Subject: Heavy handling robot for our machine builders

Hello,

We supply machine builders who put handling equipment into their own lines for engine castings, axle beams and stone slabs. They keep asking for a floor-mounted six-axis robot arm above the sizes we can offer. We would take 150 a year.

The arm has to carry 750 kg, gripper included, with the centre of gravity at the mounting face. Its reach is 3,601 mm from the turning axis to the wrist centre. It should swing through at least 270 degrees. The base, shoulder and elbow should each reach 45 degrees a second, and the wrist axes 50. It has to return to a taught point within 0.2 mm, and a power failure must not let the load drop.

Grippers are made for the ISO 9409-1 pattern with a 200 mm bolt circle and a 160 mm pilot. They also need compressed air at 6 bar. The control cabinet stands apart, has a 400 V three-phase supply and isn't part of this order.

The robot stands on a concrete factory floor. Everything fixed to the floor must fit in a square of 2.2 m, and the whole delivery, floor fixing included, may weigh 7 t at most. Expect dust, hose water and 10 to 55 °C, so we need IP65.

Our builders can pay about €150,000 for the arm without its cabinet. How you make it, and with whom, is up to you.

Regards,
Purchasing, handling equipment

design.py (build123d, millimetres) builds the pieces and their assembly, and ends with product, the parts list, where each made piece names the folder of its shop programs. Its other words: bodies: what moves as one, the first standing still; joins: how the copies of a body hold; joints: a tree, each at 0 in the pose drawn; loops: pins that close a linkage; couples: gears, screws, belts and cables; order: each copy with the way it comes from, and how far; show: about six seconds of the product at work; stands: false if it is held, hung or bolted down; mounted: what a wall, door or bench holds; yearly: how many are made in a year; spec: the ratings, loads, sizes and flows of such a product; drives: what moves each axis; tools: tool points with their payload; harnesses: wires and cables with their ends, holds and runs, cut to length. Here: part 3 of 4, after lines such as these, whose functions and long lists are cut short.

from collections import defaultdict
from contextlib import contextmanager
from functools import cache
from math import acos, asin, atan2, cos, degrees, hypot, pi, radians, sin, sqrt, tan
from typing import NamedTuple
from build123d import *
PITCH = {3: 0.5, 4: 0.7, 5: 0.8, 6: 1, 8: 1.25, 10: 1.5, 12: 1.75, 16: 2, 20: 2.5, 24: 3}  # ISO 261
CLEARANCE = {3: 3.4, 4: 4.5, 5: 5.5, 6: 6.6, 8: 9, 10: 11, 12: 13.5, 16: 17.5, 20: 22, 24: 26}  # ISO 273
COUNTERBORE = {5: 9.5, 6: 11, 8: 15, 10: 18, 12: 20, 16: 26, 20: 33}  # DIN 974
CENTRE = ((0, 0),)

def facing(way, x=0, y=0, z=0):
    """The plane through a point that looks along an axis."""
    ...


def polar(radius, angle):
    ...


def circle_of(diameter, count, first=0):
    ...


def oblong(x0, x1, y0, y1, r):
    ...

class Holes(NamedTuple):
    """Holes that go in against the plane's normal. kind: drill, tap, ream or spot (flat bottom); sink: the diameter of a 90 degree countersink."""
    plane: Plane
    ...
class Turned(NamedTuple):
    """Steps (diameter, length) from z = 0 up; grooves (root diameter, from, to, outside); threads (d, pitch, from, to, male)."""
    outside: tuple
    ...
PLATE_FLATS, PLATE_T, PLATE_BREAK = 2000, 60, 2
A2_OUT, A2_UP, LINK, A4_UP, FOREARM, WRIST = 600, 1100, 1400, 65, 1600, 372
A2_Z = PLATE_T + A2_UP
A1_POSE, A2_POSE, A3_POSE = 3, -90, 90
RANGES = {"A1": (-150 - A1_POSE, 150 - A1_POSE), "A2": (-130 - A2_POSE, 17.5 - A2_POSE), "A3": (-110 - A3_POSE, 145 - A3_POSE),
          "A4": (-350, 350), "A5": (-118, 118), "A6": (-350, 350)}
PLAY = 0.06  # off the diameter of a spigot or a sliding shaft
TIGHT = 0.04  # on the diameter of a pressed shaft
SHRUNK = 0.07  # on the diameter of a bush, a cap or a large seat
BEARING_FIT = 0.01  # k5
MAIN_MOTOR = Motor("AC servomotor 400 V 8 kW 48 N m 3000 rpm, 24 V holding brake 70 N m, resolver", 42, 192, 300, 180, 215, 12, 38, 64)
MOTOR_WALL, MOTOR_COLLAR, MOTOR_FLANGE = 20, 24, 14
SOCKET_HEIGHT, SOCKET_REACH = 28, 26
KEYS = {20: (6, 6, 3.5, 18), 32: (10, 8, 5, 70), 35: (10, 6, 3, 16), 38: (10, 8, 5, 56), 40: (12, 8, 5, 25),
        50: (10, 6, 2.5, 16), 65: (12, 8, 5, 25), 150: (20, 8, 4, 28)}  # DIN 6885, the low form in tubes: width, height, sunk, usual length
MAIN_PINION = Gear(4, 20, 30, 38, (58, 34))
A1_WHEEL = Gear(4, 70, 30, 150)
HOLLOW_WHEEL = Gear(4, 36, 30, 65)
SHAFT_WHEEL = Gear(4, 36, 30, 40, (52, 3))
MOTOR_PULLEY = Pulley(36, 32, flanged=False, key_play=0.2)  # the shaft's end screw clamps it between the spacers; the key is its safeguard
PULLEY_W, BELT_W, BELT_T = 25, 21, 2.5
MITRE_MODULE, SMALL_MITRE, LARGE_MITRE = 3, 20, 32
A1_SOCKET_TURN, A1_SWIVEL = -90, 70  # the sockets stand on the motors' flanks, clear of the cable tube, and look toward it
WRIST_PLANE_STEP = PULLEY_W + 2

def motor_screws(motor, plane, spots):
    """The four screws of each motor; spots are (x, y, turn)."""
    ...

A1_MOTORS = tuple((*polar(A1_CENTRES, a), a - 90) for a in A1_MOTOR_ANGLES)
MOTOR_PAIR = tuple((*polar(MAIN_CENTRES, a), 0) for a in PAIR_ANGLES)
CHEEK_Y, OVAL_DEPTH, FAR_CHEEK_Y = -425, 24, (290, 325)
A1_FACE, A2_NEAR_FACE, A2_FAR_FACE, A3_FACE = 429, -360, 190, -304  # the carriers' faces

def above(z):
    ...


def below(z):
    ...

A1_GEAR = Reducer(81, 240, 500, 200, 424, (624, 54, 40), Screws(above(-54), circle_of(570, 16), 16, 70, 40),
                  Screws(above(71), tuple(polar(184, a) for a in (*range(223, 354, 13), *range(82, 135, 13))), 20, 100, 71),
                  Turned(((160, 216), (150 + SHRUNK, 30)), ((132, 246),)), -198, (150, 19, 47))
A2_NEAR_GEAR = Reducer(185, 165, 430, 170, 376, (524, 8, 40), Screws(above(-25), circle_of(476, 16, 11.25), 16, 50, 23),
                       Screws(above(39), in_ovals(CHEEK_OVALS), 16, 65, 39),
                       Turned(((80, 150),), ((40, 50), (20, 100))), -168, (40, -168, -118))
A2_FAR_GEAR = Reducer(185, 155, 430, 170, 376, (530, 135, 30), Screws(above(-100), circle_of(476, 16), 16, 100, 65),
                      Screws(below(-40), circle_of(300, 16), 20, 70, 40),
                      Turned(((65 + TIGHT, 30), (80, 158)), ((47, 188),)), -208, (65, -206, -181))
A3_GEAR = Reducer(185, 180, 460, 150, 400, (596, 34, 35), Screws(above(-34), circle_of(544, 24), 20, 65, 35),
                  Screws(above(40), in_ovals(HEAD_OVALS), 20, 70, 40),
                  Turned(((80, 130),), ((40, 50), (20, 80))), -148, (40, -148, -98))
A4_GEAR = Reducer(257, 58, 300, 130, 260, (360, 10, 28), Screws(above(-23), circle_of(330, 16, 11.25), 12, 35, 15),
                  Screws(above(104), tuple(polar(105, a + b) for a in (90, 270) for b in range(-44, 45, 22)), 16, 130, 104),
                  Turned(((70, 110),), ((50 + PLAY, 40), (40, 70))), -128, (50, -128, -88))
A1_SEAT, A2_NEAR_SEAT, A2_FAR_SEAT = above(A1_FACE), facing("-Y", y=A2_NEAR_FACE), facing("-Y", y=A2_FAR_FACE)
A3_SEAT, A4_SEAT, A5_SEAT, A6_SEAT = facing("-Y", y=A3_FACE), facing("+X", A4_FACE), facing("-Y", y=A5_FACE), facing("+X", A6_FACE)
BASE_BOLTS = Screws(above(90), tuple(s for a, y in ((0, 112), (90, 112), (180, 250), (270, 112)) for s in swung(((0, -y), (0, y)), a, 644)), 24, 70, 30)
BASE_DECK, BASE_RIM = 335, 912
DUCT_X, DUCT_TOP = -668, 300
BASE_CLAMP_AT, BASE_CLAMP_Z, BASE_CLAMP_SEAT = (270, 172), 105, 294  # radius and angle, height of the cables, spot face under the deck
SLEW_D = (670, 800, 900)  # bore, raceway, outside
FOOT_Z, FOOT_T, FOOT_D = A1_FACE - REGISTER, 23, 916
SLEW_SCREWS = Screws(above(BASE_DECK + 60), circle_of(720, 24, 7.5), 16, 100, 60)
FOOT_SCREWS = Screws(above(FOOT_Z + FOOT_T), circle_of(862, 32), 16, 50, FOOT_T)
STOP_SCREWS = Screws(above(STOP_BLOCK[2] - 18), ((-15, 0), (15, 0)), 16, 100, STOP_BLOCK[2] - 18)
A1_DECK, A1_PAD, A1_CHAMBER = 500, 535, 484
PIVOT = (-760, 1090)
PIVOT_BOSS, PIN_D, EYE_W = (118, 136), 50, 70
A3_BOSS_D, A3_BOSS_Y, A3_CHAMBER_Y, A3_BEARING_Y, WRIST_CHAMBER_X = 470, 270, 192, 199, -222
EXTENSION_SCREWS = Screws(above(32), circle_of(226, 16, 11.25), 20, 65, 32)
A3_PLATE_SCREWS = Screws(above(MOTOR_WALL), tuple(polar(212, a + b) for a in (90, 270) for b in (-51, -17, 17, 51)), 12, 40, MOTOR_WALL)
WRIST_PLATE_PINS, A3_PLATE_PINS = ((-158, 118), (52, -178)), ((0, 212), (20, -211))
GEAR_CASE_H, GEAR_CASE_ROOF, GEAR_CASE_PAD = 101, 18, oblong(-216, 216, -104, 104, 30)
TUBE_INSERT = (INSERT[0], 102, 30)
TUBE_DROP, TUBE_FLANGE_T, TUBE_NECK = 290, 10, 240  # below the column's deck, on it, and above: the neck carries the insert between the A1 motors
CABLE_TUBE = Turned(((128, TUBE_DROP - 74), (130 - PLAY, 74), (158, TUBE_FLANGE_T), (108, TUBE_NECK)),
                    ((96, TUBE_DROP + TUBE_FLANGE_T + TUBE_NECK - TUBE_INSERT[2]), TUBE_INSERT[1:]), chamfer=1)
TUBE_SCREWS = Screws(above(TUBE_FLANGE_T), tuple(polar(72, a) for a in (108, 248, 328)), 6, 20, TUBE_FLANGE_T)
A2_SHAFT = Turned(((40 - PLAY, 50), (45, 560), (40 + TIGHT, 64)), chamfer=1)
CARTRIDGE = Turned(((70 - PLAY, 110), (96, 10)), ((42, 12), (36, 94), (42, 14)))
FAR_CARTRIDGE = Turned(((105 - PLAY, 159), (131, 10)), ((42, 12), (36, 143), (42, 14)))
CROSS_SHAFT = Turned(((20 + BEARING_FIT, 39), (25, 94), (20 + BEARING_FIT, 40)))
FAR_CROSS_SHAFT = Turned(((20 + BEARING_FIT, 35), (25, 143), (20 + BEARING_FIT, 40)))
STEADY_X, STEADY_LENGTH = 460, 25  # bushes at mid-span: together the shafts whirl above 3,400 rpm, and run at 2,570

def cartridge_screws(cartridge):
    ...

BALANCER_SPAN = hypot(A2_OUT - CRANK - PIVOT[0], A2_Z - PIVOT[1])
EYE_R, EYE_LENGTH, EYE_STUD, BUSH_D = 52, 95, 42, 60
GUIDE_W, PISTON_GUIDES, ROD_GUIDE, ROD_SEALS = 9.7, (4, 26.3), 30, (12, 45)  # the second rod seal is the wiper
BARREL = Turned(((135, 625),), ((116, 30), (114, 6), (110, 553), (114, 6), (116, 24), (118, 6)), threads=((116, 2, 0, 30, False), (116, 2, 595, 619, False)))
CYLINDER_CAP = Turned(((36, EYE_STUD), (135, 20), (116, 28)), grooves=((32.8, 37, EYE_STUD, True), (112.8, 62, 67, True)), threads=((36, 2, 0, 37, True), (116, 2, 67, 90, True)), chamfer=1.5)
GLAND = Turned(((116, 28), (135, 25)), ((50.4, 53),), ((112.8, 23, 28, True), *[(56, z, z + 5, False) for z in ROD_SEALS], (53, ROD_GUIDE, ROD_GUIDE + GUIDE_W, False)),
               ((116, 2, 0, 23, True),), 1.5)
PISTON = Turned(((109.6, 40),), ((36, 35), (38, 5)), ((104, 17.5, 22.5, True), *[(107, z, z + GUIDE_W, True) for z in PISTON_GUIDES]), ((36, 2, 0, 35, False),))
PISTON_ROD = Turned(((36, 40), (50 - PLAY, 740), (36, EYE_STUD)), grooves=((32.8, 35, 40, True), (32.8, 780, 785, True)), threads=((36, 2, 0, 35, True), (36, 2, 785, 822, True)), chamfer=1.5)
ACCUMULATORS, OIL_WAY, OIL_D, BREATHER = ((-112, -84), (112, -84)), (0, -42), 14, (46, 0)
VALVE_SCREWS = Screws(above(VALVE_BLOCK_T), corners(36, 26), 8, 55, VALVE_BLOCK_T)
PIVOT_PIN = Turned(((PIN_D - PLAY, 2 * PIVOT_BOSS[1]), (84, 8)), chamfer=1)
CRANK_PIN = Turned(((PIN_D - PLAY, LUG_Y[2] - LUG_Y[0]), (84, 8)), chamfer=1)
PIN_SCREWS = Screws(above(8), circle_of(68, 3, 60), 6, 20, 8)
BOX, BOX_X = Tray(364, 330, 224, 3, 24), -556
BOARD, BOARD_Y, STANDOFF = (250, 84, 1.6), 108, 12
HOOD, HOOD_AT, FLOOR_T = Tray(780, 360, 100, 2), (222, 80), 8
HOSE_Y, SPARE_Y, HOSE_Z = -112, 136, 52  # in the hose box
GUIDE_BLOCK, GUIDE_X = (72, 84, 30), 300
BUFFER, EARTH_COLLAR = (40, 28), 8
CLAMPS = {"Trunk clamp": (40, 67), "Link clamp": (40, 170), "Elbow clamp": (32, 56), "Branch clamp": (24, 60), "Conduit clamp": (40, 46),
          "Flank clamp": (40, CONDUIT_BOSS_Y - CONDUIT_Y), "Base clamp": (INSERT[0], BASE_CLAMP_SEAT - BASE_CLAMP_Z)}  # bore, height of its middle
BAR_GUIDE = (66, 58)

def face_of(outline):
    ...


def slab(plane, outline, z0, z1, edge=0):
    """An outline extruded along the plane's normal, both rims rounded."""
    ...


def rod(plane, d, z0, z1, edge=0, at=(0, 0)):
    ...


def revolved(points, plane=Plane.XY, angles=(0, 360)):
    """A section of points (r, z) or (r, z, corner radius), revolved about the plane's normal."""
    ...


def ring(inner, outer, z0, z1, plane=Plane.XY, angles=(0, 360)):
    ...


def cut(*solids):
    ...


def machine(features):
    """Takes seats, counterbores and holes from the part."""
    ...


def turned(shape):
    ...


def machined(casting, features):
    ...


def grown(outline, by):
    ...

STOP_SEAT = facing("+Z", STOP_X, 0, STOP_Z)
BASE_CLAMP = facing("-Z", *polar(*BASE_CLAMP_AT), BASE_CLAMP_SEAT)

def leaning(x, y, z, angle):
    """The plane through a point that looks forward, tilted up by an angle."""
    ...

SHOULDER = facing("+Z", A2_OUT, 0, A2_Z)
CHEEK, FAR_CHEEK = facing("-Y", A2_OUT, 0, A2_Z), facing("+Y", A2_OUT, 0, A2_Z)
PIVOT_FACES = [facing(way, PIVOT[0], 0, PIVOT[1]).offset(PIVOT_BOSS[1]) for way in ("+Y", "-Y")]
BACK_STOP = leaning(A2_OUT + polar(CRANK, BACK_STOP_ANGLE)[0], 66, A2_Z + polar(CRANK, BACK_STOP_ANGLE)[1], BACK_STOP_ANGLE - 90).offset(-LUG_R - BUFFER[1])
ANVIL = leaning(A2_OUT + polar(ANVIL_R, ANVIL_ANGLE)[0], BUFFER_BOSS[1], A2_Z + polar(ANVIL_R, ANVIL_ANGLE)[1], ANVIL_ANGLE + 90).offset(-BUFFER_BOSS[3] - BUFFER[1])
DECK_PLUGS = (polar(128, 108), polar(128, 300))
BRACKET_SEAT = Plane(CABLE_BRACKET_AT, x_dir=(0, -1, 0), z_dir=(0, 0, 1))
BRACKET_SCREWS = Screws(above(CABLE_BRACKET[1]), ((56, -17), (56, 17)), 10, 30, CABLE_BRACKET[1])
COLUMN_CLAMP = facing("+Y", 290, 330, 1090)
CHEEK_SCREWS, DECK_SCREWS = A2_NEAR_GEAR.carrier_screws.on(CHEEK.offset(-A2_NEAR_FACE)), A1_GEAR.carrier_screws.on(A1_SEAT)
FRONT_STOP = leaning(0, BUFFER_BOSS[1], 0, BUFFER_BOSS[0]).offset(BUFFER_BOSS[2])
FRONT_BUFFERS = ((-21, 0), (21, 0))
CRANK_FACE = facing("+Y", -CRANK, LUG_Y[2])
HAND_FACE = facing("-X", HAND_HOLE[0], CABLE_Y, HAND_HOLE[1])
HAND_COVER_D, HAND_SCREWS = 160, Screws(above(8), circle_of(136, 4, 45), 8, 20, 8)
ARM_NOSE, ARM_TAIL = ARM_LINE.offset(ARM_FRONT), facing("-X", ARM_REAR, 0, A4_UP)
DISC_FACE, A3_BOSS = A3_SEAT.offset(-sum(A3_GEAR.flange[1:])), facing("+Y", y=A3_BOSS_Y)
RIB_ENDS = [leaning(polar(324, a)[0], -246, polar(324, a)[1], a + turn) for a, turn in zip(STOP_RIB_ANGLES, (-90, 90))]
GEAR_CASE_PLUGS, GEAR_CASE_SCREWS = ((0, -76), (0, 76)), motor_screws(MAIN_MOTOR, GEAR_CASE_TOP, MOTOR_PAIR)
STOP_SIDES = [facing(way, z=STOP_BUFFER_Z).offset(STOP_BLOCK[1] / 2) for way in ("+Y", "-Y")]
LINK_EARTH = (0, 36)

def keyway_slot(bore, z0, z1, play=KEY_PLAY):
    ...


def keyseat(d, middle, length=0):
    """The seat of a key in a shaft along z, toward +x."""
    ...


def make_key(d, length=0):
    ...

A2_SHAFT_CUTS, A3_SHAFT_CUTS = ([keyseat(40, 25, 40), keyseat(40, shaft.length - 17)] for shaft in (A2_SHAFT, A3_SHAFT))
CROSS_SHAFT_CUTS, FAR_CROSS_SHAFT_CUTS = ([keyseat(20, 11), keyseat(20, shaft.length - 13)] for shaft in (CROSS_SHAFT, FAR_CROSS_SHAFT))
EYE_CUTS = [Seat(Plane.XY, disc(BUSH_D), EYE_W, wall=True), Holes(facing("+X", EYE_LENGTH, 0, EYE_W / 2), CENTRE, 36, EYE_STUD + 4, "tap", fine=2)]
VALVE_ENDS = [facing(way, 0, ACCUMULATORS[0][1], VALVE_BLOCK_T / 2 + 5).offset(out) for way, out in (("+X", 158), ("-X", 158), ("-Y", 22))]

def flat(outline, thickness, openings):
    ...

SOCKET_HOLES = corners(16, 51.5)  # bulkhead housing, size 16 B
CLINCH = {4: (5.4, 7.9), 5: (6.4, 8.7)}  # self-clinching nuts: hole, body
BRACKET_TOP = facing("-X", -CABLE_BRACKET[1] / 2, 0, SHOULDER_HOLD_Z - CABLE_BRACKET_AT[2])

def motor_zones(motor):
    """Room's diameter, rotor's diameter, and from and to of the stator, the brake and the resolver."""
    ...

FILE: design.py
@cache
def make_motor_rotor(motor):
    _, rotor, stator, _, resolver = motor_zones(motor)
    with BuildPart() as part:
        steps = (30 - PLAY, stator[0] - resolver[0] - 1), (rotor, stator[1] - stator[0]), (60, 7.9), (motor.shaft + 7 - PLAY, 22.1 + MOTOR_COLLAR), (motor.shaft - 0.02, motor.stub - 0.5)
        add(Pos(0, 0, resolver[0] + 1) * turned(Turned(steps)))
        add(keyseat(motor.shaft, MOTOR_COLLAR + motor.stub / 2).plane.location * make_key(motor.shaft))
        machine([shaft_end(motor)])
    return part.part


def shaft_end(motor):
    return Holes(above(MOTOR_COLLAR + motor.stub - 0.5), CENTRE, 12, 28, "tap")  # DIN 332


@cache
def make_motor_brake(motor):
    room, _, _, brake, _ = motor_zones(motor)
    return ring(30, room, *brake).cut(ring(44, room - 20, brake[1] - 4, brake[1]))


@cache
def make_motor_resolver(motor):
    low, high = motor_zones(motor)[4]
    return rod(Plane.XY, 70, low, high).cut(rod(Plane.XY, 31, low, high))


@cache
def make_motor_socket(shell=23):
    """An angled M23 or M40 socket that swivels on the motor; its mouth looks along +x."""
    with BuildPart() as part:
        Box(30, 30, 4, align=(Align.CENTER, Align.CENTER, Align.MIN))
        add(rod(Plane.XY, 23, 0, SOCKET_HEIGHT))
        add(rod(facing("+X", z=SOCKET_HEIGHT), shell + 4, -14, SOCKET_REACH, 2))
    return part.part


# ---------------------------------------------------------------- bought: reducers and bearings

PINS = 30  # fewer than the ratios ask, and the discs go round with the carrier


def gear_zones(gear):
    """From and to of the two discs' room, of the two main bearings, and of the seal."""
    top, bottom, wide = round(-0.42 * gear.length), round(-0.76 * gear.length), round(0.13 * gear.length)
    return (bottom, top), ((top, top + wide), (bottom - wide, bottom)), (-22, -12)


def input_d(gear):
    return max(d for d, _ in gear.shaft.outside)


def posts(gear):
    """The posts that join the carrier's halves through the discs."""
    screws = gear.carrier_screws
    if screws.plane.z_dir.Z < 0:
        return screws.spots, COUNTERBORE[screws.size] + 7
    return circle_of((gear.carrier + input_d(gear)) / 2, 6), round((gear.carrier - input_d(gear)) / 5)


def case_cuts(gear):
    screws, (_, depth, thick) = gear.case_screws, gear.flange
    z = screws.plane.origin.Z
    sunk = -depth - z if screws.plane.z_dir.Z > 0 else z + depth + thick
    return [Holes(above(-depth), screws.spots, CLEARANCE[screws.size], thick, through=True), *[screws.sunk(sunk)] * (sunk > 0)]


def carrier_cuts(gear):
    screws = gear.carrier_screws
    return [screws.tapped()] if screws.plane.z_dir.Z > 0 else [screws.clear(), screws.sunk(gear.length)]


def make_reducer_case(gear):
    (d, depth, thick), (discs, _, _), bore = gear.flange, gear_zones(gear), gear.carrier + 1
    with BuildPart() as part:
        add(Pos(0, 0, -gear.length) * turned(Turned(((gear.d - 2 * PLAY, gear.length - 8),), ((bore, gear.length - 8),), chamfer=1)))
        groove = [(d / 2, -depth - thick / 2 - 4, 3), (d / 2 - 4, -depth - thick / 2), (d / 2, -depth - thick / 2 + 4, 3)] * (thick > 45)
        add(revolved(((bore / 2 + 4, -depth - thick), (d / 2, -depth - thick, 2), *groove, (d / 2, -depth, 3), (bore / 2 + 4, -depth))))
        with BuildSketch(above(discs[0])):
            with PolarLocations(bore / 2, PINS):
                Circle(0.011 * gear.d)
        extrude(amount=discs[1] - discs[0])
        if gear is A2_NEAR_GEAR:  # its back is closed toward the hollow of the link arm
            add(ring(input_d(gear) - 20, bore + 4, -gear.length, 1.5 - gear.length))
        machine(case_cuts(gear))
    return part.part


def make_reducer_carrier(gear):
    discs, bearings, seal = gear_zones(gear)
    spots, post = posts(gear)
    with BuildPart() as part:
        add(Pos(0, 0, 2 - gear.length) * turned(Turned(((gear.carrier - PLAY, gear.length - 2),), ((input_d(gear) + PLAY, gear.length - 2),), chamfer=1)))
        cut(rod(Plane.XY, gear.d, *discs).cut(*[rod(Plane.XY, post, *discs, at=spot) for spot in spots]))
        cut(*[ring(gear.carrier - round(0.08 * gear.d), gear.d, *zone) for zone in bearings], ring(gear.carrier - 12, gear.d, *seal))
        if gear is A4_GEAR:  # seat of the A5 tube's bearing
            add(ring(54, input_d(gear) + 4, -17, 0).cut(rod(Plane.XY, 62, -14, 0)))
        machine(carrier_cuts(gear))
    return part.part


@cache
def make_reducer_disc(gear):
    discs, pin = gear_zones(gear)[0], 0.011 * gear.d
    spots, post = posts(gear)
    radius = gear.carrier / 2 - pin
    with BuildPart() as part:
        with BuildSketch():
            Circle(radius)
            with PolarLocations(radius + 2.2 * pin, PINS - 1):
                Circle(3 * pin, mode=Mode.SUBTRACT)
            Circle(input_d(gear) / 2 + 8, mode=Mode.SUBTRACT)
            with Locations(*spots):
                Circle(post / 2 + 1.5, mode=Mode.SUBTRACT)
        extrude(amount=(discs[1] - discs[0]) / 2 - 1)
    return part.part


@cache
def make_main_bearing(gear):
    low, high = gear_zones(gear)[1][0]
    return turned(Turned(((gear.carrier + 1, high - low - 0.05),), ((gear.carrier - round(0.08 * gear.d) + PLAY, high - low - 0.05),)))


def make_lip_seal(gear):
    low, high = gear_zones(gear)[2]
    return ring(gear.carrier - 12, gear.carrier + 1, low + 1, high - 1).cut(ring(gear.carrier - 8, gear.carrier - 3, low, high - 4))


def make_reducer_input(gear):
    (low, high), (d, z0, z1) = gear_zones(gear)[0], gear.key
    with BuildPart() as part:
        add(Pos(0, 0, gear.shaft_z) * turned(gear.shaft))
        add(ring(input_d(gear) - 2, input_d(gear) + 16 - PLAY, low + 0.1, high - 0.1))
        if gear.shaft.inside and round(gear.shaft.inside[0][0]) == d:
            cut(keyway_slot(d, z0, z1))
        else:
            add(keyseat(d, (z0 + z1) / 2).plane.location * make_key(d))
    return part.part


def raceway(gap):
    r, middle = SLEW_D[1] / 2 + gap, (BASE_DECK + FOOT_Z) / 2
    return [(r, middle - 16), (r + 16, middle), (r, middle + 16)]


def make_slewing_inner_ring():
    bore, race, top = SLEW_D[0] / 2, SLEW_D[1] / 2 - PLAY, FOOT_Z - 12
    section = [(bore, BASE_DECK), (race - 1, BASE_DECK), (race, BASE_DECK + 1), *raceway(-PLAY), (race, top), (bore, top)]
    return machined(revolved(section), [SLEW_SCREWS.clear(), SLEW_SCREWS.sunk(20)])


def make_slewing_outer_ring():
    race, rim, bottom = SLEW_D[1] / 2, SLEW_D[2] / 2, BASE_DECK + 12
    return machined(revolved([(race, bottom), (rim, bottom), (rim, FOOT_Z), (race, FOOT_Z), *raceway(0)[::-1]]), [FOOT_SCREWS.tapped()])


BEARINGS = {"6004": (20, 42, 12), "6007": (35, 62, 14), "6010": (50, 80, 16), "6014": (70, 110, 20), "6207": (35, 72, 17),
            "6208": (40, 80, 18), "3204": (20, 47, 20.6)}  # ISO 15


@cache
def make_bearing_ring(number, outer):
    bore, outside, width = BEARINGS[number]
    race, land = (round(bore + share * (outside - bore)) for share in (0.32, 0.68))
    sealed = (land, 0.4), (race + 0.1, width - 0.8), (land, 0.4)  # the seals go with the outer ring, and stand back from its faces
    return turned(Turned(((outside + 2 * BEARING_FIT if outer else race, width),), sealed if outer else ((bore, width),), chamfer=0.3))


@cache
def make_sleeve(bore, outside, length, edge=0.3):
    return turned(Turned(((outside, length),), ((bore, length),), chamfer=edge))


@cache
def make_mitre_gear(teeth, bore):
    """A straight mitre gear; its pitch cone's apex is the origin, and a tooth lies on +x."""
    m, r = MITRE_MODULE, MITRE_MODULE * teeth / 2
    inner, rise, (front, back) = 1 - 13 / (r * sqrt(2)), m / sqrt(2), (21, 46) if teeth == SMALL_MITRE else (48, 69)
    tip, root, hub = (r + rise, r - rise), (r - 2 * rise, r + 2 * rise), max(bore / 2 + 8, 0.6 * r)
    with BuildPart() as part:
        toe = [(root[0] * inner, root[1] * inner), (tip[0] * inner, tip[1] * inner)]
        dish = [(23, front), (23, toe[0][1])] if teeth == LARGE_MITRE else [(toe[0][0] - 3, front)]
        seat = (bore + BEARING_FIT - TIGHT) / 2
        add(revolved([(seat, front), *dish, *toe, tip, root, (root[0], root[1] + 3), (hub, root[1] + 3), (hub, back), (seat, back)]))
        gap = [(r + h * rise, side * (pi * m / 4 + 0.35 + h * m * tan(radians(20 if h < 0 else 27))), r - h * rise)
               for side, heights in ((1, (-1.25, 0, 1.3)), (-1, (1.3, 0, -1.25))) for h in heights]
        space = Solid.make_loft([Wire.make_polygon([Vector(p) * k for p in gap]) for k in (inner - 0.03, 1.03)], ruled=True)
        cut(*[Rot(0, 0, 360 * (k + 0.5) / teeth) * space for k in range(teeth)], keyway_slot(bore, 0, back))
    return part.part


@cache
def make_pulley(pulley):
    with BuildPart() as part:
        with BuildSketch():
            Circle(pulley.radius)
            with PolarLocations(pulley.radius - 0.9, pulley.teeth):
                Circle(2.6, mode=Mode.SUBTRACT)
        extrude(amount=PULLEY_W)
        add(rod(Plane.XY, pulley.bore + 9, 0, PULLEY_W + pulley.hub))
        for z in (0, PULLEY_W - 1.5) * pulley.flanged:
            add(rod(Plane.XY, 2 * pulley.radius + 7, z, z + 1.5))
        cut(rod(Plane.XY, pulley.bore + BEARING_FIT - TIGHT, 0, 2 * PULLEY_W), keyway_slot(pulley.bore, 0, 2 * PULLEY_W, pulley.key_play))
    return part.part


@cache
def make_belt(first, second, centres):
    """The back of a toothed belt, round a pulley on the axis and one along +x."""
    loop = ((0, 0, first.radius), (centres, 0, second.radius))
    with BuildPart() as part:
        with BuildSketch(above((PULLEY_W - BELT_W) / 2)):
            add(face_of(grown(loop, BELT_T)))
            add(face_of(loop), mode=Mode.SUBTRACT)
        extrude(amount=BELT_W)
    return part.part


# ---------------------------------------------------------------- bought: screws, pins and fittings

HEADS = {3: (5.5, 2.5), 4: (7, 3), 5: (8.5, 4), 6: (10, 5), 8: (13, 6), 10: (16, 8), 12: (18, 10), 16: (24, 14), 20: (30, 17)}  # ISO 4762


def hexagon(flats, z0, z1, plane=Plane.XY):
    with BuildPart() as part:
        with BuildSketch(plane.offset(z0)):
            RegularPolygon(flats / 2, 6, major_radius=False)
        extrude(amount=z1 - z0)
    return part.solid()


def fitting(*solids, less=()):
    with BuildPart() as part:
        for solid in solids:
            add(solid)
        for solid in less:
            cut(solid)
    return part.part


def stud(d, length):
    return rod(Plane.XY, d, -length, 0.5)


@cache
def make_cap_screw(size, length):
    head, socket = HEADS[size]
    section = (0, -length), (size / 2, -length), (size / 2, 0), (head / 2, 0), (head / 2, 0.9 * size), (0.44 * head, size), (0, size)
    return fitting(revolved(section), less=[hexagon(socket, 0.45 * size, size)])


@cache
def make_button_screw():
    return fitting(stud(8, 16), revolved(((0, 0), (7, 0), (7, 0.7), (5.6, 2.8), (2.9, 4.4), (0, 4.4))), less=[hexagon(5, 1.6, 5)])


def make_set_screw():
    return fitting(rod(Plane.XY, 6, -6, 0), less=[hexagon(3, -3, 0)])


@cache
def make_base_bolt():
    return fitting(stud(24, BASE_BOLTS.length), hexagon(36, 0, 15))

@cache
def make_anchor():
    """As far as it stands above the floor; the length that is bonded in the concrete is left off."""
    return fitting(rod(Plane.XY, 20, -PLATE_T, 52, 1.5), rod(Plane.XY, 56, 0, 5), hexagon(30, 5, 23))


@cache
def make_dowel(d, length):
    return turned(Turned(((d, length),), chamfer=d / 10))


@cache
def make_shaft_end_screw():
    return fitting(stud(12, 24), rod(Plane.XY, 48, 0, 5, 1), less=[hexagon(8, 0.5, 5)])


@cache
def make_oil_plug():
    return fitting(stud(16, 12), rod(Plane.XY, 21, 0, 4), less=[hexagon(8, -4, 4)])


def make_bore_cap():
    """Drawn solid, over its ribs as they lie in the bore."""
    return turned(Turned(((COUNTERBORE[16] + SHRUNK, 8),), chamfer=0.2))


@cache
def make_buffer():
    return fitting(stud(10, 14), rod(Plane.XY, BUFFER[0], 0, BUFFER[1], 3))


@cache
def make_clamp(bore, stem, width=26):
    """A lined clamp on a threaded post; the cables run along x."""
    along = facing("+X", z=stem)
    return fitting(stud(10, 14), hexagon(19, 0, 8), rod(Plane.XY, 16, 0, stem), rod(along, bore + 14, -width / 2, width / 2, 2),
                   slab(along, oblong(-bore / 2 - 20, bore / 2 + 20, -6, 6, 2), 3 - width / 2, width / 2 - 3), less=[rod(along, bore, -width, width)])


def make_diamond_pin(d, length, seated):
    """A locating pin whose free end slides in on two narrow lands and is relieved toward the round pin, along x."""
    with BuildPart() as part:
        add(make_dowel(d + 2 * BEARING_FIT, seated))
        with BuildSketch(Plane.XY.offset(seated)):
            Circle((d - PLAY) / 2)
            Polygon((0.35 * d, 0), (0, 0.6 * d), (-0.35 * d, 0), (0, -0.6 * d), align=None, mode=Mode.INTERSECT)
        extrude(amount=length - seated)
    return part.part


def make_bar_guide():
    """A rounded ring on a threaded post, in which the conduit slides and leans."""
    bore, stem = BAR_GUIDE
    hoop = revolved(((bore / 2, -7, 6), (bore / 2 + 11, -7, 2), (bore / 2 + 11, 7, 2), (bore / 2, 7, 6)), facing("+X", z=stem))
    return fitting(stud(10, 14), hexagon(19, 0, 6), rod(Plane.XY, 12, 0, stem - bore / 2 - 6.5), hoop)


@cache
def make_accumulator():
    return fitting(stud(33, 18), hexagon(46, 0, 16), revolved(((0, 14), (22, 14), (70, 30, 30), (70, 470, 60), (0, 470))), hexagon(19, 468, 486), less=[rod(Plane.XY, 20, -18, 30)])


def make_breather():
    return fitting(stud(10, 8), hexagon(13, 0, 5), rod(Plane.XY, 11, 5, 12, 2), less=[rod(Plane.XY, 4, -8, 12)])


def make_cable_insert(bore, hole, length):
    """It is 4 over its hole, which closes it on the bundle."""
    return make_sleeve(bore, hole + 4, length, 3)


def make_guide_dome():
    """The polished boss that the conduit slides over as the elbow turns."""
    return fitting(stud(10, 14), revolved(((0, 0), (46, 0), (46, 36, 34), (0, 36))))


def make_gauge():
    return fitting(stud(16, 12), hexagon(22, 0, 10), rod(Plane.XY, 50, 10, 30, 3))


def make_filling_valve():
    return fitting(stud(16, 12), hexagon(22, 0, 10), rod(Plane.XY, 16, 10, 28, 2))


@cache
def make_pillar():
    height = HOOD.height - HOOD.sheet - FLOOR_T
    return fitting(stud(8, FLOOR_T), hexagon(13, 0, height), less=[rod(Plane.XY, 8, height - 18, height)])


@cache
def make_standoff():
    return fitting(rod(Plane.XY, 4.2, 0, STANDOFF), less=[rod(Plane.XY, 3, 0, STANDOFF)])


@cache
def make_panel_socket():
    return fitting(slab(Plane.XY, oblong(-22, 22, -57, 57, 4), 0, 4), slab(Plane.XY, oblong(-17.5, 17.5, -42.5, 42.5, 3), -22, 28),
                   less=[slab(Plane.XY, oblong(-14, 14, -39, 39, 2), 12, 28), *[rod(Plane.XY, 4.5, 0, 4, at=spot) for spot in SOCKET_HOLES]])


def make_data_socket():
    return fitting(stud(20, 14), hexagon(27, 0, 5), rod(Plane.XY, 23, 5, 24), less=[rod(Plane.XY, 19, 10, 24)])


def make_earth_stud(length=8):
    return fitting(rod(Plane.XY, 6, -length, 18), hexagon(13, 0, EARTH_COLLAR), hexagon(10, EARTH_COLLAR + 1, EARTH_COLLAR + 6))


@cache
def make_nut(size, flats, height):
    return fitting(hexagon(flats, 0, height), less=[rod(Plane.XY, size, 0, height)])


def make_earth_lock_nut():
    return fitting(make_nut(6, 10, 5.2), ring(6, 9, 5, 7))


@cache
def make_clinch_nut(size):
    hole, body = CLINCH[size]
    return fitting(stud(hole, 0.9), rod(Plane.XY, body, 0, 2), less=[rod(Plane.XY, size, -1, 2)])


def make_panel_gasket():
    """It stands inside the box's mouth, whose walls squeeze it from 6 to 4, below the bends of the lips."""
    x, y = BOX.length / 2 - BOX.sheet + 2, BOX.width / 2 - BOX.sheet + 2
    return flat(oblong(-x, x, -y, y, 3), 20, [oblong(6 - x, x - 6, 6 - y, y - 6, 3)])


def make_air_inlet():
    return fitting(stud(20, 14), hexagon(27, 0, 8), rod(Plane.XY, 22, 8, 36, 2), less=[rod(Plane.XY, 7.5, -14, 36)])


def make_air_elbow():
    outlet = facing("-X", z=HOSE_Z - FLOOR_T)
    return fitting(stud(20, 20), hexagon(27, 0, 8), rod(Plane.XY, 26, 8, HOSE_Z + 10, 3), rod(outlet, 22, 0, 30),
                   less=[rod(Plane.XY, 7.5, -20, HOSE_Z), rod(outlet, 7, 0, 30)])


def make_hose_gland():
    """The outlet through which the hose slides; its ball joint is drawn rigid."""
    reach = HOOD.length / 2 - GUIDE_X - 12
    return fitting(rod(Plane.XY, 52 + SHRUNK, -reach, 1), hexagon(70, 0, 16), rod(Plane.XY, 62, 14, 34), rod(Plane.XY, 72, 30, 48, 5), rod(Plane.XY, 58, 46, 78, 3),
                   less=[rod(Plane.XY, 48, -reach, 78)])


def make_guide_ring():
    barb = revolved(((0, -8), (26, -8), (27.6, -HOOD.sheet - 0.3), (26.8, -HOOD.sheet - 0.3), (26.8, 1), (0, 1)))
    return fitting(barb, slab(Plane.XY, oblong(-34, 34, -34, 34, 10), 0, 8, 2), less=[rod(Plane.XY, 46, -8, 8), rod(Plane.XY, 50, -8, 2)])


def make_hose_coupling():
    along = facing("+X", z=52)
    return fitting(stud(10, 14), hexagon(19, 0, 8), rod(Plane.XY, 16, 0, 40), rod(along, 48, -30, 30, 3), less=[rod(along, 7.5, -30, 30)])


# ---------------------------------------------------------------- the pieces

ORANGE, BLACK, GREY = "#f0561e paint", "#1e1e20 paint", "#38383a paint"
IRON, GEAR_STEEL, TOUGH_STEEL, ALLOY = "ductile iron", "case-hardening steel 16MnCr5", "alloy steel 42CrMo4", "aluminium 6061-T6"
MADE = [
    (IRON, ORANGE, "Rotating column, Link arm, Arm housing, Arm extension, Wrist fork, Swivel housing"),
    (IRON, GREY, "Base frame"),
    ("aluminium A356", ORANGE, "Gear case, Near cover, Far cover"),
    ("structural steel S355", "#2c2a2d paint", "Foundation plate"),
    ("structural steel S355", ORANGE, "Elbow motor plate, Wrist motor plate"),
    ("structural steel S355", "chrome", "Barrel"),
    ("structural steel S355", "blackened steel", "Cable tube, Guard tube, Stop block, Valve block, Rod eye"),
    ("structural steel S355", "#7a2c14 paint", "Conduit bar"),
    ("structural steel S355", "zinc steel", "Cable bracket"),
    ("steel DC01", GREY, "Connection box, Connector panel"),
    ("steel DC01", ORANGE, "Hose box hood"),
    ("mild steel S235", ORANGE, "Hose box floor"),
    (GEAR_STEEL, "steel", "Main pinion, A1 wheel, Hollow wheel, Shaft wheel, Leg gear, Far idler, Leg wheel, A2 shaft, A5 tube, A6 rod"),
    (TOUGH_STEEL, "steel", "A3 shaft, A4 tube, Cross shaft, Far cross shaft, Idler pin"),
    (TOUGH_STEEL, "chrome", "Piston rod, Pivot pin, Crank pin"),
    (TOUGH_STEEL, "blackened steel", "Tool flange, Cylinder cap"),
    ("steel C45", "blackened steel", "Gland"),
    ("steel C45", "steel", "Piston, Cartridge, Far cartridge, Spacer"),
    (ALLOY, ORANGE, "Flange cap, Hand hole cover"),
    (ALLOY, "aluminium", "Hose guide, Flange clamp"),
    ("acetal (POM)", "black plastic", "Spring seat"),
    ("stainless steel 304", "stainless steel", "Return spring"),
    ("FR4", "green plastic", "Resolver board"),
]
PIECES = {name: {"folder": name.lower().replace(" ", "_"), "material": material, "finish": finish}
          for material, finish, names in MADE for name in names.split(", ")}


def threads_of(*features):
    return [{"male": False, "d": holes.d, "pitch": holes.pitch, "from": holes.plane.from_local_coords((x, y, 0)), "to": holes.plane.from_local_coords((x, y, -holes.depth))}
            for holes in features if isinstance(holes, Holes) and holes.kind == "tap" for x, y in holes.spots]


def thread(d, z0, z1, pitch=None, male=True):
    return {"male": male, "d": d, "pitch": pitch or PITCH[d], "from": [0, 0, z0], "to": [0, 0, z1]}


def buy(piece, name, finish="steel", **words):
    PIECES[piece] = {"bought": name, "finish": finish, **words}
    return piece


for piece, shape in {"Barrel": BARREL, "Cylinder cap": CYLINDER_CAP, "Gland": GLAND, "Piston": PISTON, "Piston rod": PISTON_ROD}.items():
    PIECES[piece]["threads"] = [thread(d, z0, z1, pitch, male) for d, pitch, z0, z1, male in shape.threads]
PIECES["Rod eye"]["threads"] = threads_of(*EYE_CUTS)

M10_STUD, PLUG_THREAD = [thread(10, 0, -14)], [thread(16, 0, -12, 1.5)]
buy("Anchor", "bonded anchor M20 with nut and washer", "blackened steel", material="steel", grams=430)
buy("Base bolt", f"ISO4017 M24x{BASE_BOLTS.length}", "blackened steel")
buy("Base pin", "ISO2338 20x50")
buy("Plate pin", "ISO2338 10x26")
buy("Base diamond pin", "hardened diamond locating pin 20 x 50", material="steel")
buy("Plate diamond pin", "hardened diamond locating pin 10 x 26", material="steel")
buy("Hood screw", "ISO7380 M8x16", ORANGE)
buy("Standoff", f"STANDOFF M3x{STANDOFF}")
buy("Shaft end screw", "shaft end screw M12 with captive washer 48, thread lock", "blackened steel", material="steel", grams=90, threads=[thread(12, 0, -24)])
buy("Oil plug", "magnetic screw plug DIN 908 M16x1.5 with seal", "blackened steel", material="steel", grams=26, threads=PLUG_THREAD)
buy("Buffer", "polyurethane stop buffer 40 x 28 with stud M10", "#e6e2dc plastic", material="TPU", grams=50, threads=M10_STUD)
buy("Bore cap", "ribbed press-in cap for counterbore 26", "#f0561e plastic", material="PA6", grams=3)
buy("Eye bush", "graphite-plugged bronze bush ISO 4379 50 x 60 x 70", "bronze", material="phosphor bronze", grams=480)
buy("Piston seal", "piston seal 110 x 104 x 5", "black rubber", material="rubber NBR", grams=6)
buy("Rod seal", "rod seal 50 x 56 x 5", "black rubber", material="rubber NBR", grams=3)
buy("Port seal", "square-section seal ring 17 x 21 x 1.8", "black rubber", material="rubber NBR", grams=0.3)
buy("Gland seal", "static gland seal 118 x 112.8, for a groove 5 wide", "black rubber", material="rubber NBR", grams=4)
buy("Stud seal", "square-section seal ring 33 x 3", "black rubber", material="rubber NBR", grams=1.3)
buy("Piston guide ring", "bronze-filled PTFE guide tape 9.5 x 1.5, cut for bore 110", "#6b4a2e plastic", material="PTFE", flexible=True, grams=15)
buy("Rod guide ring", "bronze-filled PTFE guide tape 9.5 x 1.5, cut for rod 50", "#6b4a2e plastic", material="PTFE", flexible=True, grams=7)
buy("Tube seal", "V-ring seal, form L, for shaft 130", "black rubber", material="rubber FKM", grams=18)
buy("Panel gasket", "self-adhesive EPDM foam gasket 6 x 20, as a frame", "black rubber", material="foam", grams=25)
buy("Accumulator", "nitrogen accumulator 5 l 250 bar, with gas valve and sealed stud M33x2", BLACK, material="steel", grams=13500, threads=[thread(33, 0, -18, 2)])
buy("Breather", "breather with sintered filter, M10x1", "brass", material="brass C360", threads=[thread(10, 0, -8, 1)])
buy("Gauge", "pressure gauge 250 bar, M16x1.5", "stainless steel", grams=160, threads=PLUG_THREAD)
buy("Filling valve", "non-return filling valve with shut-off, M16x1.5", "zinc steel", grams=80, threads=PLUG_THREAD)
buy("Pillar", "hexagon spacer M8 x 90, male and female", "zinc steel", material="steel", grams=100, threads=[thread(8, 0, -FLOOR_T), thread(8, 90, 72, male=False)])
buy("Motor connector", "heavy-duty bulkhead connector 16 B with gasket, 3 x 6 poles, 690 V 40 A", "aluminium", grams=320)
buy("Data connector", "M23 panel connector, 12 poles, M20x1", "nickel", grams=60, threads=[thread(20, 0, -14, 1)])
buy("Air inlet", "bulkhead air coupling for 19 x 13 hose, M20x1", "nickel", grams=110, threads=[thread(20, 0, -14, 1)])
buy("Earth stud", "earthing stud M6 with nuts", "brass", material="brass C360", threads=[thread(6, 0, -8)])
buy("Earth terminal", "feed-through earthing stud M6 with nut", "brass", material="brass C360", threads=[thread(6, 0, -21)])
buy("Earth nut", "ISO4032 M6", "brass")
buy("Earth lock nut", "ISO7040 M6", "brass")
buy("Bulkhead nut", "ISO4035 M20x1", "nickel")
buy("Cap plug", "ISO4026 M6x6", ORANGE)
buy("Air elbow", "bulkhead elbow for 19 x 13 hose, M20x1", "nickel", grams=170, threads=[thread(20, 0, -20, 1)])
buy("Hose gland", "ball-jointed outlet for conduit 36", "chrome", material=ALLOY, grams=420)
buy("Bar guide", "conduit guide ring {} on a post M10 x {}".format(*BAR_GUIDE), "stainless steel", threads=M10_STUD)
buy("Guide dome", "polished conduit glide 92 with stud M10", "chrome", material=ALLOY, grams=520, threads=M10_STUD)
buy("Guide ring", "snap-in guide ring for conduit 36", "white plastic", material="PA6", grams=30)
buy("Hose coupling", "conduit end with self-closing air coupling on a post M10", "black plastic", material="PA6", grams=180, threads=M10_STUD)
buy("Cable insert", "split clamping insert for a cable bundle, 118 x 51", "black rubber", material="rubber NBR", grams=380)
buy("Tube insert", "split clamping insert for a cable bundle, 102 x 51", "black rubber", material="rubber NBR", grams=270)
buy("Small needle bearing", "needle bearing HK2016, sealed", material="steel", grams=16)
buy("Tube needle bearing", "needle bearing HK3516, sealed", material="steel", grams=36)
buy("A5 steady bush", f"oiled sintered bush ISO 2795 35 x 41 x {STEADY_LENGTH}", "bronze", material="sintered bronze", grams=60)
buy("A6 steady bush", f"oiled sintered bush ISO 2795 20 x 25 x {STEADY_LENGTH}", "bronze", material="sintered bronze", grams=30)
buy("Shim", "shim ring DIN 988 20 x 28 x 2", material="steel")
buy("Tube shim", "shim ring DIN 988 35 x 45 x 1", material="steel")
buy("Large needle bearing", "needle bearing HK4020", material="steel", grams=55)
for piece, teeth, bore in (("Small mitre gear", SMALL_MITRE, 20), ("Large mitre gear", LARGE_MITRE, 20), ("Tube mitre gear", LARGE_MITRE, 35)):
    buy(piece, f"hardened mitre gear, module {MITRE_MODULE}, {teeth} teeth, bore {bore}", material=GEAR_STEEL, grams=round(0.6 * teeth ** 2, -1))

# ---------------------------------------------------------------- where the copies stand, in the order of assembly

PLACES, BODIES, ORDER, JOINS, JOINTS, COUPLES, DRIVES = defaultdict(list), defaultdict(list), [], [], [], [], {}
SOCKETS, HOLDS, EARTHS = {}, {}, {}
X, Y, Z = Vector(1, 0, 0), Vector(0, 1, 0), Vector(0, 0, 1)
GROUND = Plane.XY.rotated((0, 0, -A1_POSE))
ELBOW, WRIST_CENTRE = SHOULDER.offset(LINK), facing("+Z", A2_OUT + FOREARM, 0, A2_Z + LINK + A4_UP)


def within(frame, plane):
    return Plane(frame.location * plane.location)


BOX_BACK = within(GROUND, facing("-X", BOX_X, 0, DUCT_TOP + BOX.width / 2))


def at(plane, x=0, y=0, z=0, turn=0):
    return Plane(plane.location * Location((x, y, z), (0, 0, turn)))


def flipped(plane):
    return Plane(plane.origin, plane.x_dir, -plane.z_dir)


def place(piece, body, plane):
    PLACES[piece].append(plane.location)
    BODIES[body].append(f"{piece}-{len(PLACES[piece])}")
    return BODIES[body][-1]


def step(copies, *moves):
    """One step of assembly; the moves lead from the copies' place outward."""
    way = {"from": moves[0].normalized(), "travel": round(moves[0].length)} if len(moves) == 1 else {"path": moves}
    ORDER.append({"put": list(copies), **way})


def put(piece, body, planes, *moves, to=None, how="press"):
    planes = planes if isinstance(planes, list) else [planes]
    copies = [place(piece, body, plane) for plane in planes]
    step(copies, *(moves or [planes[0].z_dir * 60]))
    JOINS.extend([copy, to, how] for copy in copies if to)
    return copies[0]


@contextmanager
def group(name, *moves):
    """What is built on the bench, and then goes in as one."""
    first = len(ORDER)
    yield
    ORDER[first:] = [{"group": name, "steps": ORDER[first:]}]
    step(["@" + name], *moves)


def screw_in(screws, frame, body, painted=False, way_out=None):
    """way_out gives the further moves of a screw, from where it stands, if it can't come straight in."""
    piece = f"{'Painted' if painted else 'Cap'} screw M{screws.size}x{screws.length}"
    buy(piece, f"ISO4762 M{screws.size}x{screws.length}", "#c8401a paint" if painted else "blackened steel")
    plane = within(frame, screws.plane)
    seats = [at(plane, *spot) for spot in screws.spots]
    for some in [[seat] for seat in seats] if way_out else [seats]:
        put(piece, body, some, plane.z_dir * (screws.length + 6), *(way_out(some[0].origin) if way_out else ()))


def hinge(name, on, moves, plane, **words):
    JOINTS.append({"name": name, "type": "hinge", "on": on, "moves": moves, "at": plane.origin, "axis": plane.z_dir, **words})


def shaft(name, on, plane, drive, ratio, between, **words):
    """A shaft that turns with another joint."""
    hinge(name, on, name, plane)
    sense = plane.z_dir.dot(next(joint["axis"] for joint in JOINTS if joint["name"] == drive))
    COUPLES.append({"follows": name, "drive": drive, "ratio": -ratio if sense < -0.5 else ratio, "between": between, **words})


def meshing(plane, gear, other, mate):
    """The plane other, turned so that the mate's gap faces the gear's tooth."""
    line = plane.to_local_coords(other.origin)
    toward = degrees(atan2(line.Y, line.X))
    return Plane(other.origin, at(plane, turn=toward + 180 + (toward * gear.teeth + 180) / mate.teeth).x_dir, other.z_dir)


def mitred(plane, axis, teeth):
    """The plane of a mitre gear on the axis, in mesh with the one that stands in the plane."""
    turn = degrees(atan2(axis.cross(plane.x_dir).dot(plane.z_dir), axis.dot(plane.x_dir)))
    return at(Plane(plane.origin, plane.z_dir, axis), turn=180 / teeth - turn)


def fit_key(seat, plane, body, on):
    d = next(d for d, (width, _, sunk, _) in KEYS.items() if abs(d / 2 - sunk - seat.plane.origin.X) < 0.01 and width == 2 * seat.outline[0][2])
    width, height = KEYS[d][:2]
    length = round(width + 2 * seat.outline[0][1])
    piece = buy(f"Key {width}x{height}x{length}", f"parallel key DIN 6885 A {width} x {height} x {length}", material="steel C45")
    put(piece, body, within(plane, seat.plane), plane.x_dir * 15, to=on)  # tight in a P9 seat; drawn line to line


def fit_pins(kind, body, face, spots, seated, to):
    """A round pin and a diamond pin, which takes up the error in their distance."""
    (x0, y0), (x1, y1) = spots
    put(f"{kind} pin", body, at(face, x0, y0, -seated), to=to)  # m6 in H7; drawn line to line
    put(f"{kind} diamond pin", body, at(face, x1, y1, -seated, degrees(atan2(y1 - y0, x1 - x0))), to=to)


def fit_bearing(number, plane, inner, outer, move):
    """inner and outer: the body and the copy that each ring is pressed on or in."""
    # Pressed outer rings sit in N7 seats with retaining compound; the interference is drawn on the ring
    name = "BEARING 6004" if number == "6004" else f"ball bearing {number}, sealed"
    rings = [place(buy(f"Bearing {number} {ring} ring", name, material="bearing steel 100Cr6"), body, plane) for ring, (body, _) in (("inner", inner), ("outer", outer))]
    step(rings, move)
    JOINS.extend([ring, seat, "press"] for ring, (_, seat) in zip(rings, (inner, outer)) if seat)


def coming(piece):
    return f"{piece}-{len(PLACES[piece]) + 1}"


def fit_reducer(name, axis, gear, plane, case, carrier, finish=ORANGE):
    """Returns the unit's copies. The input turns in the column, or else in the link that holds the case."""
    unit = f"cycloidal reducer {name}, size {gear.d}, ratio {gear.ratio}, with main bearings and seal"
    discs, bearings, _ = gear_zones(gear)
    parts = [("case", case, [0], 0.35, finish), ("carrier", carrier, [0], 0.41, "blackened steel"), ("input", name + " input", [0], 0.03, "steel"),
             ("cycloid disc", carrier, [discs[0], sum(discs) / 2 + 1], 0.085, "steel"),
             ("main bearing", case, [bearings[0][0], bearings[1][0] + 0.05], 0.019, "steel"), ("lip seal", case, [0], 0.0006, "black rubber")]
    copies = []
    for part, body, heights, share, look in parts:
        words = {"threads": threads_of(*carrier_cuts(gear))} if part == "carrier" else {}
        piece = buy(f"{name} reducer {part}", unit, look, material="rubber FKM" if part == "lip seal" else "steel", grams=round(1000 * share * gear.kg), **words)
        copies += [place(piece, body, plane.offset(z)) for z in heights]
    moves = next(joint["moves"] for joint in JOINTS if joint["name"] == axis)
    shaft(name + " input", carrier if carrier == "column" else case, plane, axis, gear.ratio if moves == case else -gear.ratio,
          [copies[2], copies[0 if gear is A2_NEAR_GEAR else 3]], unit=True)
    return copies


def fit_pulley(piece, pulley, body, plane, move, to=None):
    buy(piece, f"steel pulley 8M, {pulley.teeth} teeth, for belt {BELT_W}, bore {pulley.bore} with keyway", material="steel C45")
    return put(piece, body, plane, move, to=to)


def fit_belt(piece, length, body, plane):
    buy(piece, f"carbon-corded toothed belt 8M x {length} x {BELT_W}", "black rubber", material="rubber", flexible=True)
    ORDER.append({"put": [place(piece, body, plane)], "in_place": "wound"})  # an endless belt, looped over its pulleys
    return BODIES[body][-1]


def fit_motor(name, motor, plane, body, wheel, seat=0, swivel=0, way_out=()):
    """plane: the flange, with the shaft along its normal. wheel: the joint, copy, plane and sizes of what it drives.
    seat: the place of its pinion or pulley, counted from the shaft's end. swivel: the sockets' turn away from the flange."""
    kind, (joint, wheel_copy, wheel_plane, gear) = "Main" if motor is MAIN_MOTOR else "Wrist", wheel
    pinion, end, belt = MAIN_PINION if kind == "Main" else MOTOR_PULLEY, MOTOR_COLLAR + motor.stub, {}
    rotor = meshing(wheel_plane, gear, plane, pinion)
    parts = (("housing", 0.41, GREY), ("stator", 0.2, "copper"), ("brake", 0.1, "steel"), ("resolver", 0.01, "brass"), ("rotor", 0.275, "steel"),
             ("power socket", 0.003, BLACK), ("resolver socket", 0.002, BLACK))
    pieces = {part: buy(f"{kind} motor {part}", motor.name, look, grams=round(1000 * share * motor.kg)) for part, share, look in parts}
    PIECES[pieces["rotor"]]["threads"] = threads_of(shaft_end(motor))
    if kind == "Wrist":
        toward = plane.origin - wheel_plane.origin
        belt = {"belt": fit_belt("Motor belt", 544, body, Plane(wheel_plane.origin, (0, toward.Y, toward.Z), X))}
    with group(name, -plane.z_dir * (end + 40), *way_out):
        copies = [place(pieces[part], body, plane) for part in ("housing", "stator", "brake", "resolver")] + [place(pieces["rotor"], name, rotor)]
        for use, side, back in (("power", -1, 64), ("resolver", 1, 27)):
            foot = at(within(plane, Plane((side * (-19 if swivel < 0 else 19), 0.44 * motor.square - 2, back - motor.length), Z, Y)), turn=swivel)
            copies.append(place(pieces[use + " socket"], body, foot))
            SOCKETS[name, use] = copies[-1], at(foot, SOCKET_REACH, 0, SOCKET_HEIGHT)
        step(copies, -plane.z_dir * 100)
        if kind == "Main":
            first = put("Main pinion", name, rotor.offset(MOTOR_COLLAR) if seat else flipped(rotor.offset(end)), plane.z_dir * 90)
        else:
            for k in (2, 1, 0):
                station = rotor.offset(end - WRIST_PLANE_STEP * k - (PULLEY_W if k >= seat else WRIST_PLANE_STEP))
                if k == seat:
                    first = fit_pulley("Motor pulley", pinion, name, station, plane.z_dir * 90)
                else:
                    put("Spacer", name, station, plane.z_dir * 90)
        put("Shaft end screw", name, rotor.offset(end))
    screw_in(motor_screws(motor, below(0), ((0, 0, 0),)), plane, body, way_out=way_out and (lambda _: (-plane.z_dir * motor.length, *way_out)))
    shaft(name, body, rotor, joint, (1 if belt else -1) * gear.teeth / pinion.teeth, [first, wheel_copy], **belt)
    DRIVES.setdefault(name[:2], [copies[1], copies[4]])


def fit_clamp(hold, piece, body, face, along, *way_out):
    """A clamp screwed into the face, with its cables along the given way."""
    plane, (bore, stem) = Plane(face.origin, along, face.z_dir), CLAMPS[piece]
    buy(piece, f"lined cable clamp {bore} on a post M10 x {stem}", "stainless steel", material="steel", threads=M10_STUD)
    HOLDS[hold] = {"by": put(piece, body, plane, plane.z_dir * 20, *way_out), "at": plane.offset(stem).origin, "along": plane.x_dir}


def fit_earth(name, body, plane, *way_out):
    """A stud on a bare face; its lead leaves along the plane's x."""
    EARTHS[name] = {"on": put("Earth stud", body, plane, plane.z_dir * 20, *way_out), "by": "ring M6", "at": plane.offset(EARTH_COLLAR).origin, "out": plane.x_dir, "row": plane.z_dir}


def clinch(screws, back, sheet):
    """Nuts for the screws, pressed into the back of a sheet."""
    piece = buy(f"Clinch nut M{screws.size}", f"CLINCH M{screws.size}", "zinc steel")
    put(piece, "base", [flipped(at(back, *spot)) for spot in screws.spots], -back.z_dir * 10, to=sheet)


def build_base():
    """The robot is built on a stand that is open below, where the base clamp is closed on the cable set; its post has thread lock."""
    put("Base frame", "base", GROUND)
    fit_clamp("base", "Base clamp", "base", within(GROUND, BASE_CLAMP), GROUND.from_local_coords(polar(-1, BASE_CLAMP_AT[1])))


def build_a1():
    hinge("A1", "base", "column", Plane.XY.offset(FOOT_Z), range=RANGES["A1"])
    slewing = "crossed-roller slewing ring bearing 670 x 900 x 90, sealed"
    buy("Slewing inner ring", slewing, material="steel", grams=88000)
    buy("Slewing outer ring", slewing, BLACK, material="steel", grams=76000, threads=threads_of(FOOT_SCREWS.tapped()))
    step([place("Slewing inner ring", "base", GROUND), place("Slewing outer ring", "column", Plane.XY)], Z * 120)
    screw_in(SLEW_SCREWS, GROUND, "base")
    unit = fit_reducer("A1", "A1", A1_GEAR, A1_SEAT, "base", "column", "blackened steel")
    PLACES["A1 reducer case"][0] = within(GROUND, A1_SEAT).location
    step(unit, Z * 220)
    screw_in(A1_GEAR.case_screws, within(GROUND, A1_SEAT), "base")
    wheel = above(A1_PAD - MOTOR_COLLAR - MAIN_MOTOR.stub)
    copy = put("A1 wheel", "A1 input", wheel, to=unit[2])
    put("Tube seal", "column", below(A1_CHAMBER), Z * 60, to=coming("Cable tube"))
    block = within(GROUND, STOP_SEAT)
    put("Stop block", "base", block)
    screw_in(STOP_SCREWS, block, "base")
    for side in STOP_SIDES:
        put("Buffer", "base", within(block, side))
    put("Rotating column", "column", Plane.XY, Z * 120)
    screw_in(FOOT_SCREWS, Plane.XY, "column", way_out=lambda head: [Vector(head.X, head.Y, 0).rotate(Axis.Z, (80 if head.Y > -1 else -40) * (head.X > 420))])
    screw_in(DECK_SCREWS, Plane.XY, "column")
    put("Oil plug", "column", [at(above(A1_DECK), *spot) for spot in DECK_PLUGS])
    top = above(A1_DECK + TUBE_FLANGE_T + TUBE_NECK)
    tube = put("Cable tube", "column", top.offset(-CABLE_TUBE.length), Z * 340)
    screw_in(TUBE_SCREWS, above(A1_DECK), "column")
    HOLDS["tube"] = {"by": put("Tube insert", "column", top.offset(-TUBE_INSERT[2]), to=tube), "at": top.offset(-TUBE_INSERT[2] / 2).origin, "along": Z}
    for k, (x, y, turn) in enumerate(A1_MOTORS):
        fit_motor(f"A1 motor {k + 1}", MAIN_MOTOR, flipped(at(above(A1_PAD), x, y, turn=turn + A1_SOCKET_TURN)), "column",
                  ("A1 input", copy, wheel, A1_WHEEL), swivel=A1_SWIVEL, way_out=() if k else (Z * 110, -Y * 60, Z * 790))
    for seat in (BACK_STOP, ANVIL):
        put("Buffer", "column", seat)
    put("Cable bracket", "column", BRACKET_SEAT)
    screw_in(BRACKET_SCREWS, BRACKET_SEAT, "column")
    fit_clamp("shoulder", "Trunk clamp", "column", within(BRACKET_SEAT, BRACKET_TOP), leaning(0, 0, 0, 25).z_dir, Z * 500)
    fit_clamp("cheek", "Branch clamp", "column", COLUMN_CLAMP, Z)


def build_a2():
    hinge("A2", "column", "link arm", FAR_CHEEK, range=RANGES["A2"])
    near, far = within(SHOULDER, A2_NEAR_SEAT), within(SHOULDER, A2_FAR_SEAT)
    with group("link arm", Y * 10, Z * 700):
        link = put("Link arm", "link arm", SHOULDER)
        put("Guard tube", "link arm", far.offset(2), Y * 400, to=link, how="glue")
        near_unit = fit_reducer("A2 near", "A2", A2_NEAR_GEAR, near, "link arm", "column")
        step(near_unit, -Y * 200)
        screw_in(A2_NEAR_GEAR.case_screws, near, "link arm", painted=True)
        put("Buffer", "link arm", [at(within(SHOULDER, FRONT_STOP), *spot) for spot in FRONT_BUFFERS])  # they guard the boss, whose flank is the stop
        cover = within(SHOULDER, HAND_FACE)
        with group("hand hole", -X * 260):
            put("Hand hole cover", "link arm", cover)
            fit_clamp("link", "Link clamp", "link arm", flipped(cover), Z)
            fit_earth("link earth", "link arm", at(flipped(cover), *LINK_EARTH))
        screw_in(HAND_SCREWS, cover, "link arm")
    screw_in(A2_NEAR_GEAR.carrier_screws, near, "column", painted=True)
    hollow, through = FAR_CHEEK.offset(A2_FAR_FACE + 178), FAR_CHEEK.offset(A2_NEAR_FACE + 118)
    outer = flipped(through.offset(A2_SHAFT.length))
    with group("A2 shaft", Y * 700):
        bar = put("A2 shaft", "A2 near input", through)
        fit_key(A2_SHAFT_CUTS[0], through, "A2 near input", bar)
    far_unit = fit_reducer("A2 far", "A2", A2_FAR_GEAR, far, "column", "link arm")
    step(far_unit, Y * 260)
    screw_in(A2_FAR_GEAR.carrier_screws, far, "link arm")
    put("Large needle bearing", "A2 far input", hollow.offset(8), to=far_unit[2])
    wheels = [("A2 far input", put("Hollow wheel", "A2 far input", hollow, Y * 80, to=far_unit[2]), hollow, HOLLOW_WHEEL)]
    fit_key(A2_SHAFT_CUTS[1], through, "A2 near input", bar)
    wheels.append(("A2 near input", put("Shaft wheel", "A2 near input", outer, Y * 60, to=bar), outer, SHAFT_WHEEL))
    case = FAR_CHEEK.offset(FAR_CHEEK_Y[1] + A2_FAR_GEAR.flange[2])
    put("Gear case", "column", case, Y * 120)
    screw_in(A2_FAR_GEAR.case_screws, far, "column", way_out=lambda head: [-Y * 14, X * 600] if head.X > A2_OUT - 1 else [-Y * 14, X * (A2_OUT - 250 - head.X), Z * 700])
    put("Oil plug", "column", [at(case, x, y, GEAR_CASE_H) for x, y in GEAR_CASE_PLUGS])
    for k, (x, y, _) in enumerate(MOTOR_PAIR):
        fit_motor(f"A2 motor {k + 1}", MAIN_MOTOR, flipped(at(case, x, y, GEAR_CASE_H)), "column", wheels[k], k)


def build_counterbalance():
    axis = leaning(PIVOT[0], 0, PIVOT[1], degrees(asin((A2_Z - PIVOT[1]) / BALANCER_SPAN)))
    eye = axis.offset(BALANCER_SPAN)
    barrel, rod_end = EYE_LENGTH + 20, BALANCER_SPAN - EYE_LENGTH + EYE_STUD - PISTON_ROD.length
    gland = axis.offset(barrel + BARREL.length - 28)
    block, along = gland.offset(GLAND.length), axis.z_dir

    def fit_eye(body, centre, way):
        plane = Plane(centre - Y * EYE_W / 2, way, Y)
        put("Eye bush", body, plane, Y * 80, to=put("Rod eye", body, plane, -way * 60))

    def fit_ring(piece, body, plane):
        """A seal that is sprung, or a tape that is wound, into its groove."""
        ORDER.append({"put": [place(piece, body, plane)], "in_place": "opened" if "seal" in piece else "wound"})

    # All threads of the cylinder are locked with compound. It is pinned in empty, then filled and charged.
    with group("counterbalance", Z * 215, -X * 140, Z * 400):
        put("Barrel", "cylinder", axis.offset(barrel))
        put("Cylinder cap", "cylinder", axis.offset(EYE_LENGTH - EYE_STUD), -along * 60)
        put("Breather", "cylinder", flipped(at(axis, *BREATHER, EYE_LENGTH)))
        with group("piston", along * 620):
            put("Piston rod", "rod", axis.offset(rod_end))
            fit_ring("Stud seal", "rod", axis.offset(rod_end + 36))
            put("Piston", "rod", axis.offset(rod_end), -along * 60)
            fit_ring("Piston seal", "rod", axis.offset(rod_end + 18.1))
            for z in PISTON_GUIDES:
                fit_ring("Piston guide ring", "rod", axis.offset(rod_end + z + 0.1))
        with group("gland", along * 320):
            put("Gland", "cylinder", gland)
            for z in ROD_SEALS:
                fit_ring("Rod seal", "cylinder", gland.offset(z + 0.6))
            fit_ring("Rod guide ring", "cylinder", gland.offset(ROD_GUIDE + 0.1))
            fit_ring("Gland seal", "cylinder", gland.offset(23.3))
        put("Port seal", "cylinder", at(block, *OIL_WAY))
        put("Valve block", "cylinder", block, along * 260)
        screw_in(VALVE_SCREWS, block, "cylinder")
        put("Accumulator", "cylinder", [flipped(at(block, *spot)) for spot in ACCUMULATORS])
        for piece, end in zip(("Gauge", "Filling valve", "Oil plug"), VALVE_ENDS):
            put(piece, "cylinder", within(block, end))
        fit_eye("cylinder", axis.origin, along)
        fit_eye("rod", eye.origin, -along)
    for piece, pin, body, face in (("Pivot pin", PIVOT_PIN, "column", PIVOT_FACES[0]), ("Crank pin", CRANK_PIN, "link arm", within(SHOULDER, CRANK_FACE))):
        put(piece, body, face.offset(8 - pin.length), Y * (pin.length - 7), Z * 500)
        screw_in(PIN_SCREWS, face, body, way_out=lambda _: [Y * 20, Z * 500])
    hinge("cylinder pivot", "column", "cylinder", facing("+Y", *axis.origin))
    travel = barrel + 28 - rod_end, barrel + BARREL.length - 28 - PISTON.length - rod_end
    JOINTS.append({"name": "stroke", "type": "slide", "on": "cylinder", "moves": "rod", "at": gland.origin, "axis": along, "range": travel})

def build_a3():
    axis = within(ELBOW, facing("+Y"))
    hinge("A3", "link arm", "arm", axis.offset(A3_FACE), range=RANGES["A3"])
    seat, boss = within(ELBOW, A3_SEAT), within(ELBOW, A3_BOSS)
    with group("arm", Y * 300):
        arm = put("Arm housing", "arm", ELBOW)
        step(fit_reducer("A3", "A3", A3_GEAR, seat, "arm", "link arm"), -Y * 200)
        JOINTS[-1]["on"] = "arm"
        screw_in(A3_GEAR.case_screws, seat, "arm")
        for end in RIB_ENDS:
            put("Buffer", "arm", within(ELBOW, end), within(ELBOW, end).z_dir * 20)
    screw_in(A3_GEAR.carrier_screws, seat, "link arm", painted=True)
    cross = axis.offset(A3_FACE + 98)
    with group("A3 shaft", Y * 500):
        bar = put("A3 shaft", "A3 input", cross)
        fit_bearing("6208", axis.offset(A3_BEARING_Y - 18), ("A3 input", bar), ("arm", arm), Y * 70)
        for key in A3_SHAFT_CUTS:
            fit_key(key, cross, "A3 input", bar)
        wheel = flipped(axis.offset(A3_BEARING_Y + SHAFT_WHEEL.blank.length))
        copy = put("Shaft wheel", "A3 input", wheel, Y * 60, to=bar)
        put("Shaft end screw", "A3 input", flipped(wheel))
    fit_pins("Plate", "arm", boss, A3_PLATE_PINS, 15, arm)
    put("Elbow motor plate", "arm", boss)
    screw_in(A3_PLATE_SCREWS, boss, "arm")
    put("Oil plug", "arm", [at(boss, x, y, MOTOR_WALL) for x, y in GEAR_CASE_PLUGS])
    for k, (x, y, _) in enumerate(MOTOR_PAIR):
        fit_motor(f"A3 motor {k + 1}", MAIN_MOTOR, flipped(at(boss, x, y, MOTOR_WALL, 180)), "arm", ("A3 input", copy, wheel, SHAFT_WHEEL), swivel=-40)
    put("Arm extension", "arm", within(ELBOW, ARM_NOSE))
    screw_in(EXTENSION_SCREWS, within(ELBOW, ARM_NOSE), "arm")


def fit_cross_shaft(name, plane, pulley=()):
    """A cartridge with its shaft, mitre gear and spur gear or pulley, which it returns; the plane's origin is the mitre's apex."""
    far = not pulley
    sleeve, bar, keys, pieces, start = ((FAR_CARTRIDGE, FAR_CROSS_SHAFT, FAR_CROSS_SHAFT_CUTS, ("Far cartridge", "Far cross shaft", "Large mitre gear"), (71, 48)) if far else
                                        (CARTRIDGE, CROSS_SHAFT, CROSS_SHAFT_CUTS, ("Cartridge", "Cross shaft", "Small mitre gear"), (48, 21)))
    out, spindle = plane.z_dir, plane.offset(start[1])
    housing = Plane(plane.offset(start[0]).origin, X, out)
    with group(name, out * 260):
        held = put(pieces[0], "fork", housing)
        copy = put(pieces[1], name, spindle, out * 230)
        for z, way in ((0, -out), (sleeve.length - 14, out)):
            fit_bearing("6004", housing.offset(z), (name, copy), ("fork", held), way * 60)
        put("Shim", name, flipped(housing))
        for key in keys:
            fit_key(key, spindle, name, copy)
        mitre = put(pieces[2], name, plane, -out * 50, to=copy)
    screw_in(cartridge_screws(sleeve), housing, "fork")
    end = flipped(spindle.offset(bar.length))
    return mitre, put("Leg gear", name, end, out * 60, to=copy) if far else fit_pulley(*pulley, name, end, out * 60, copy)
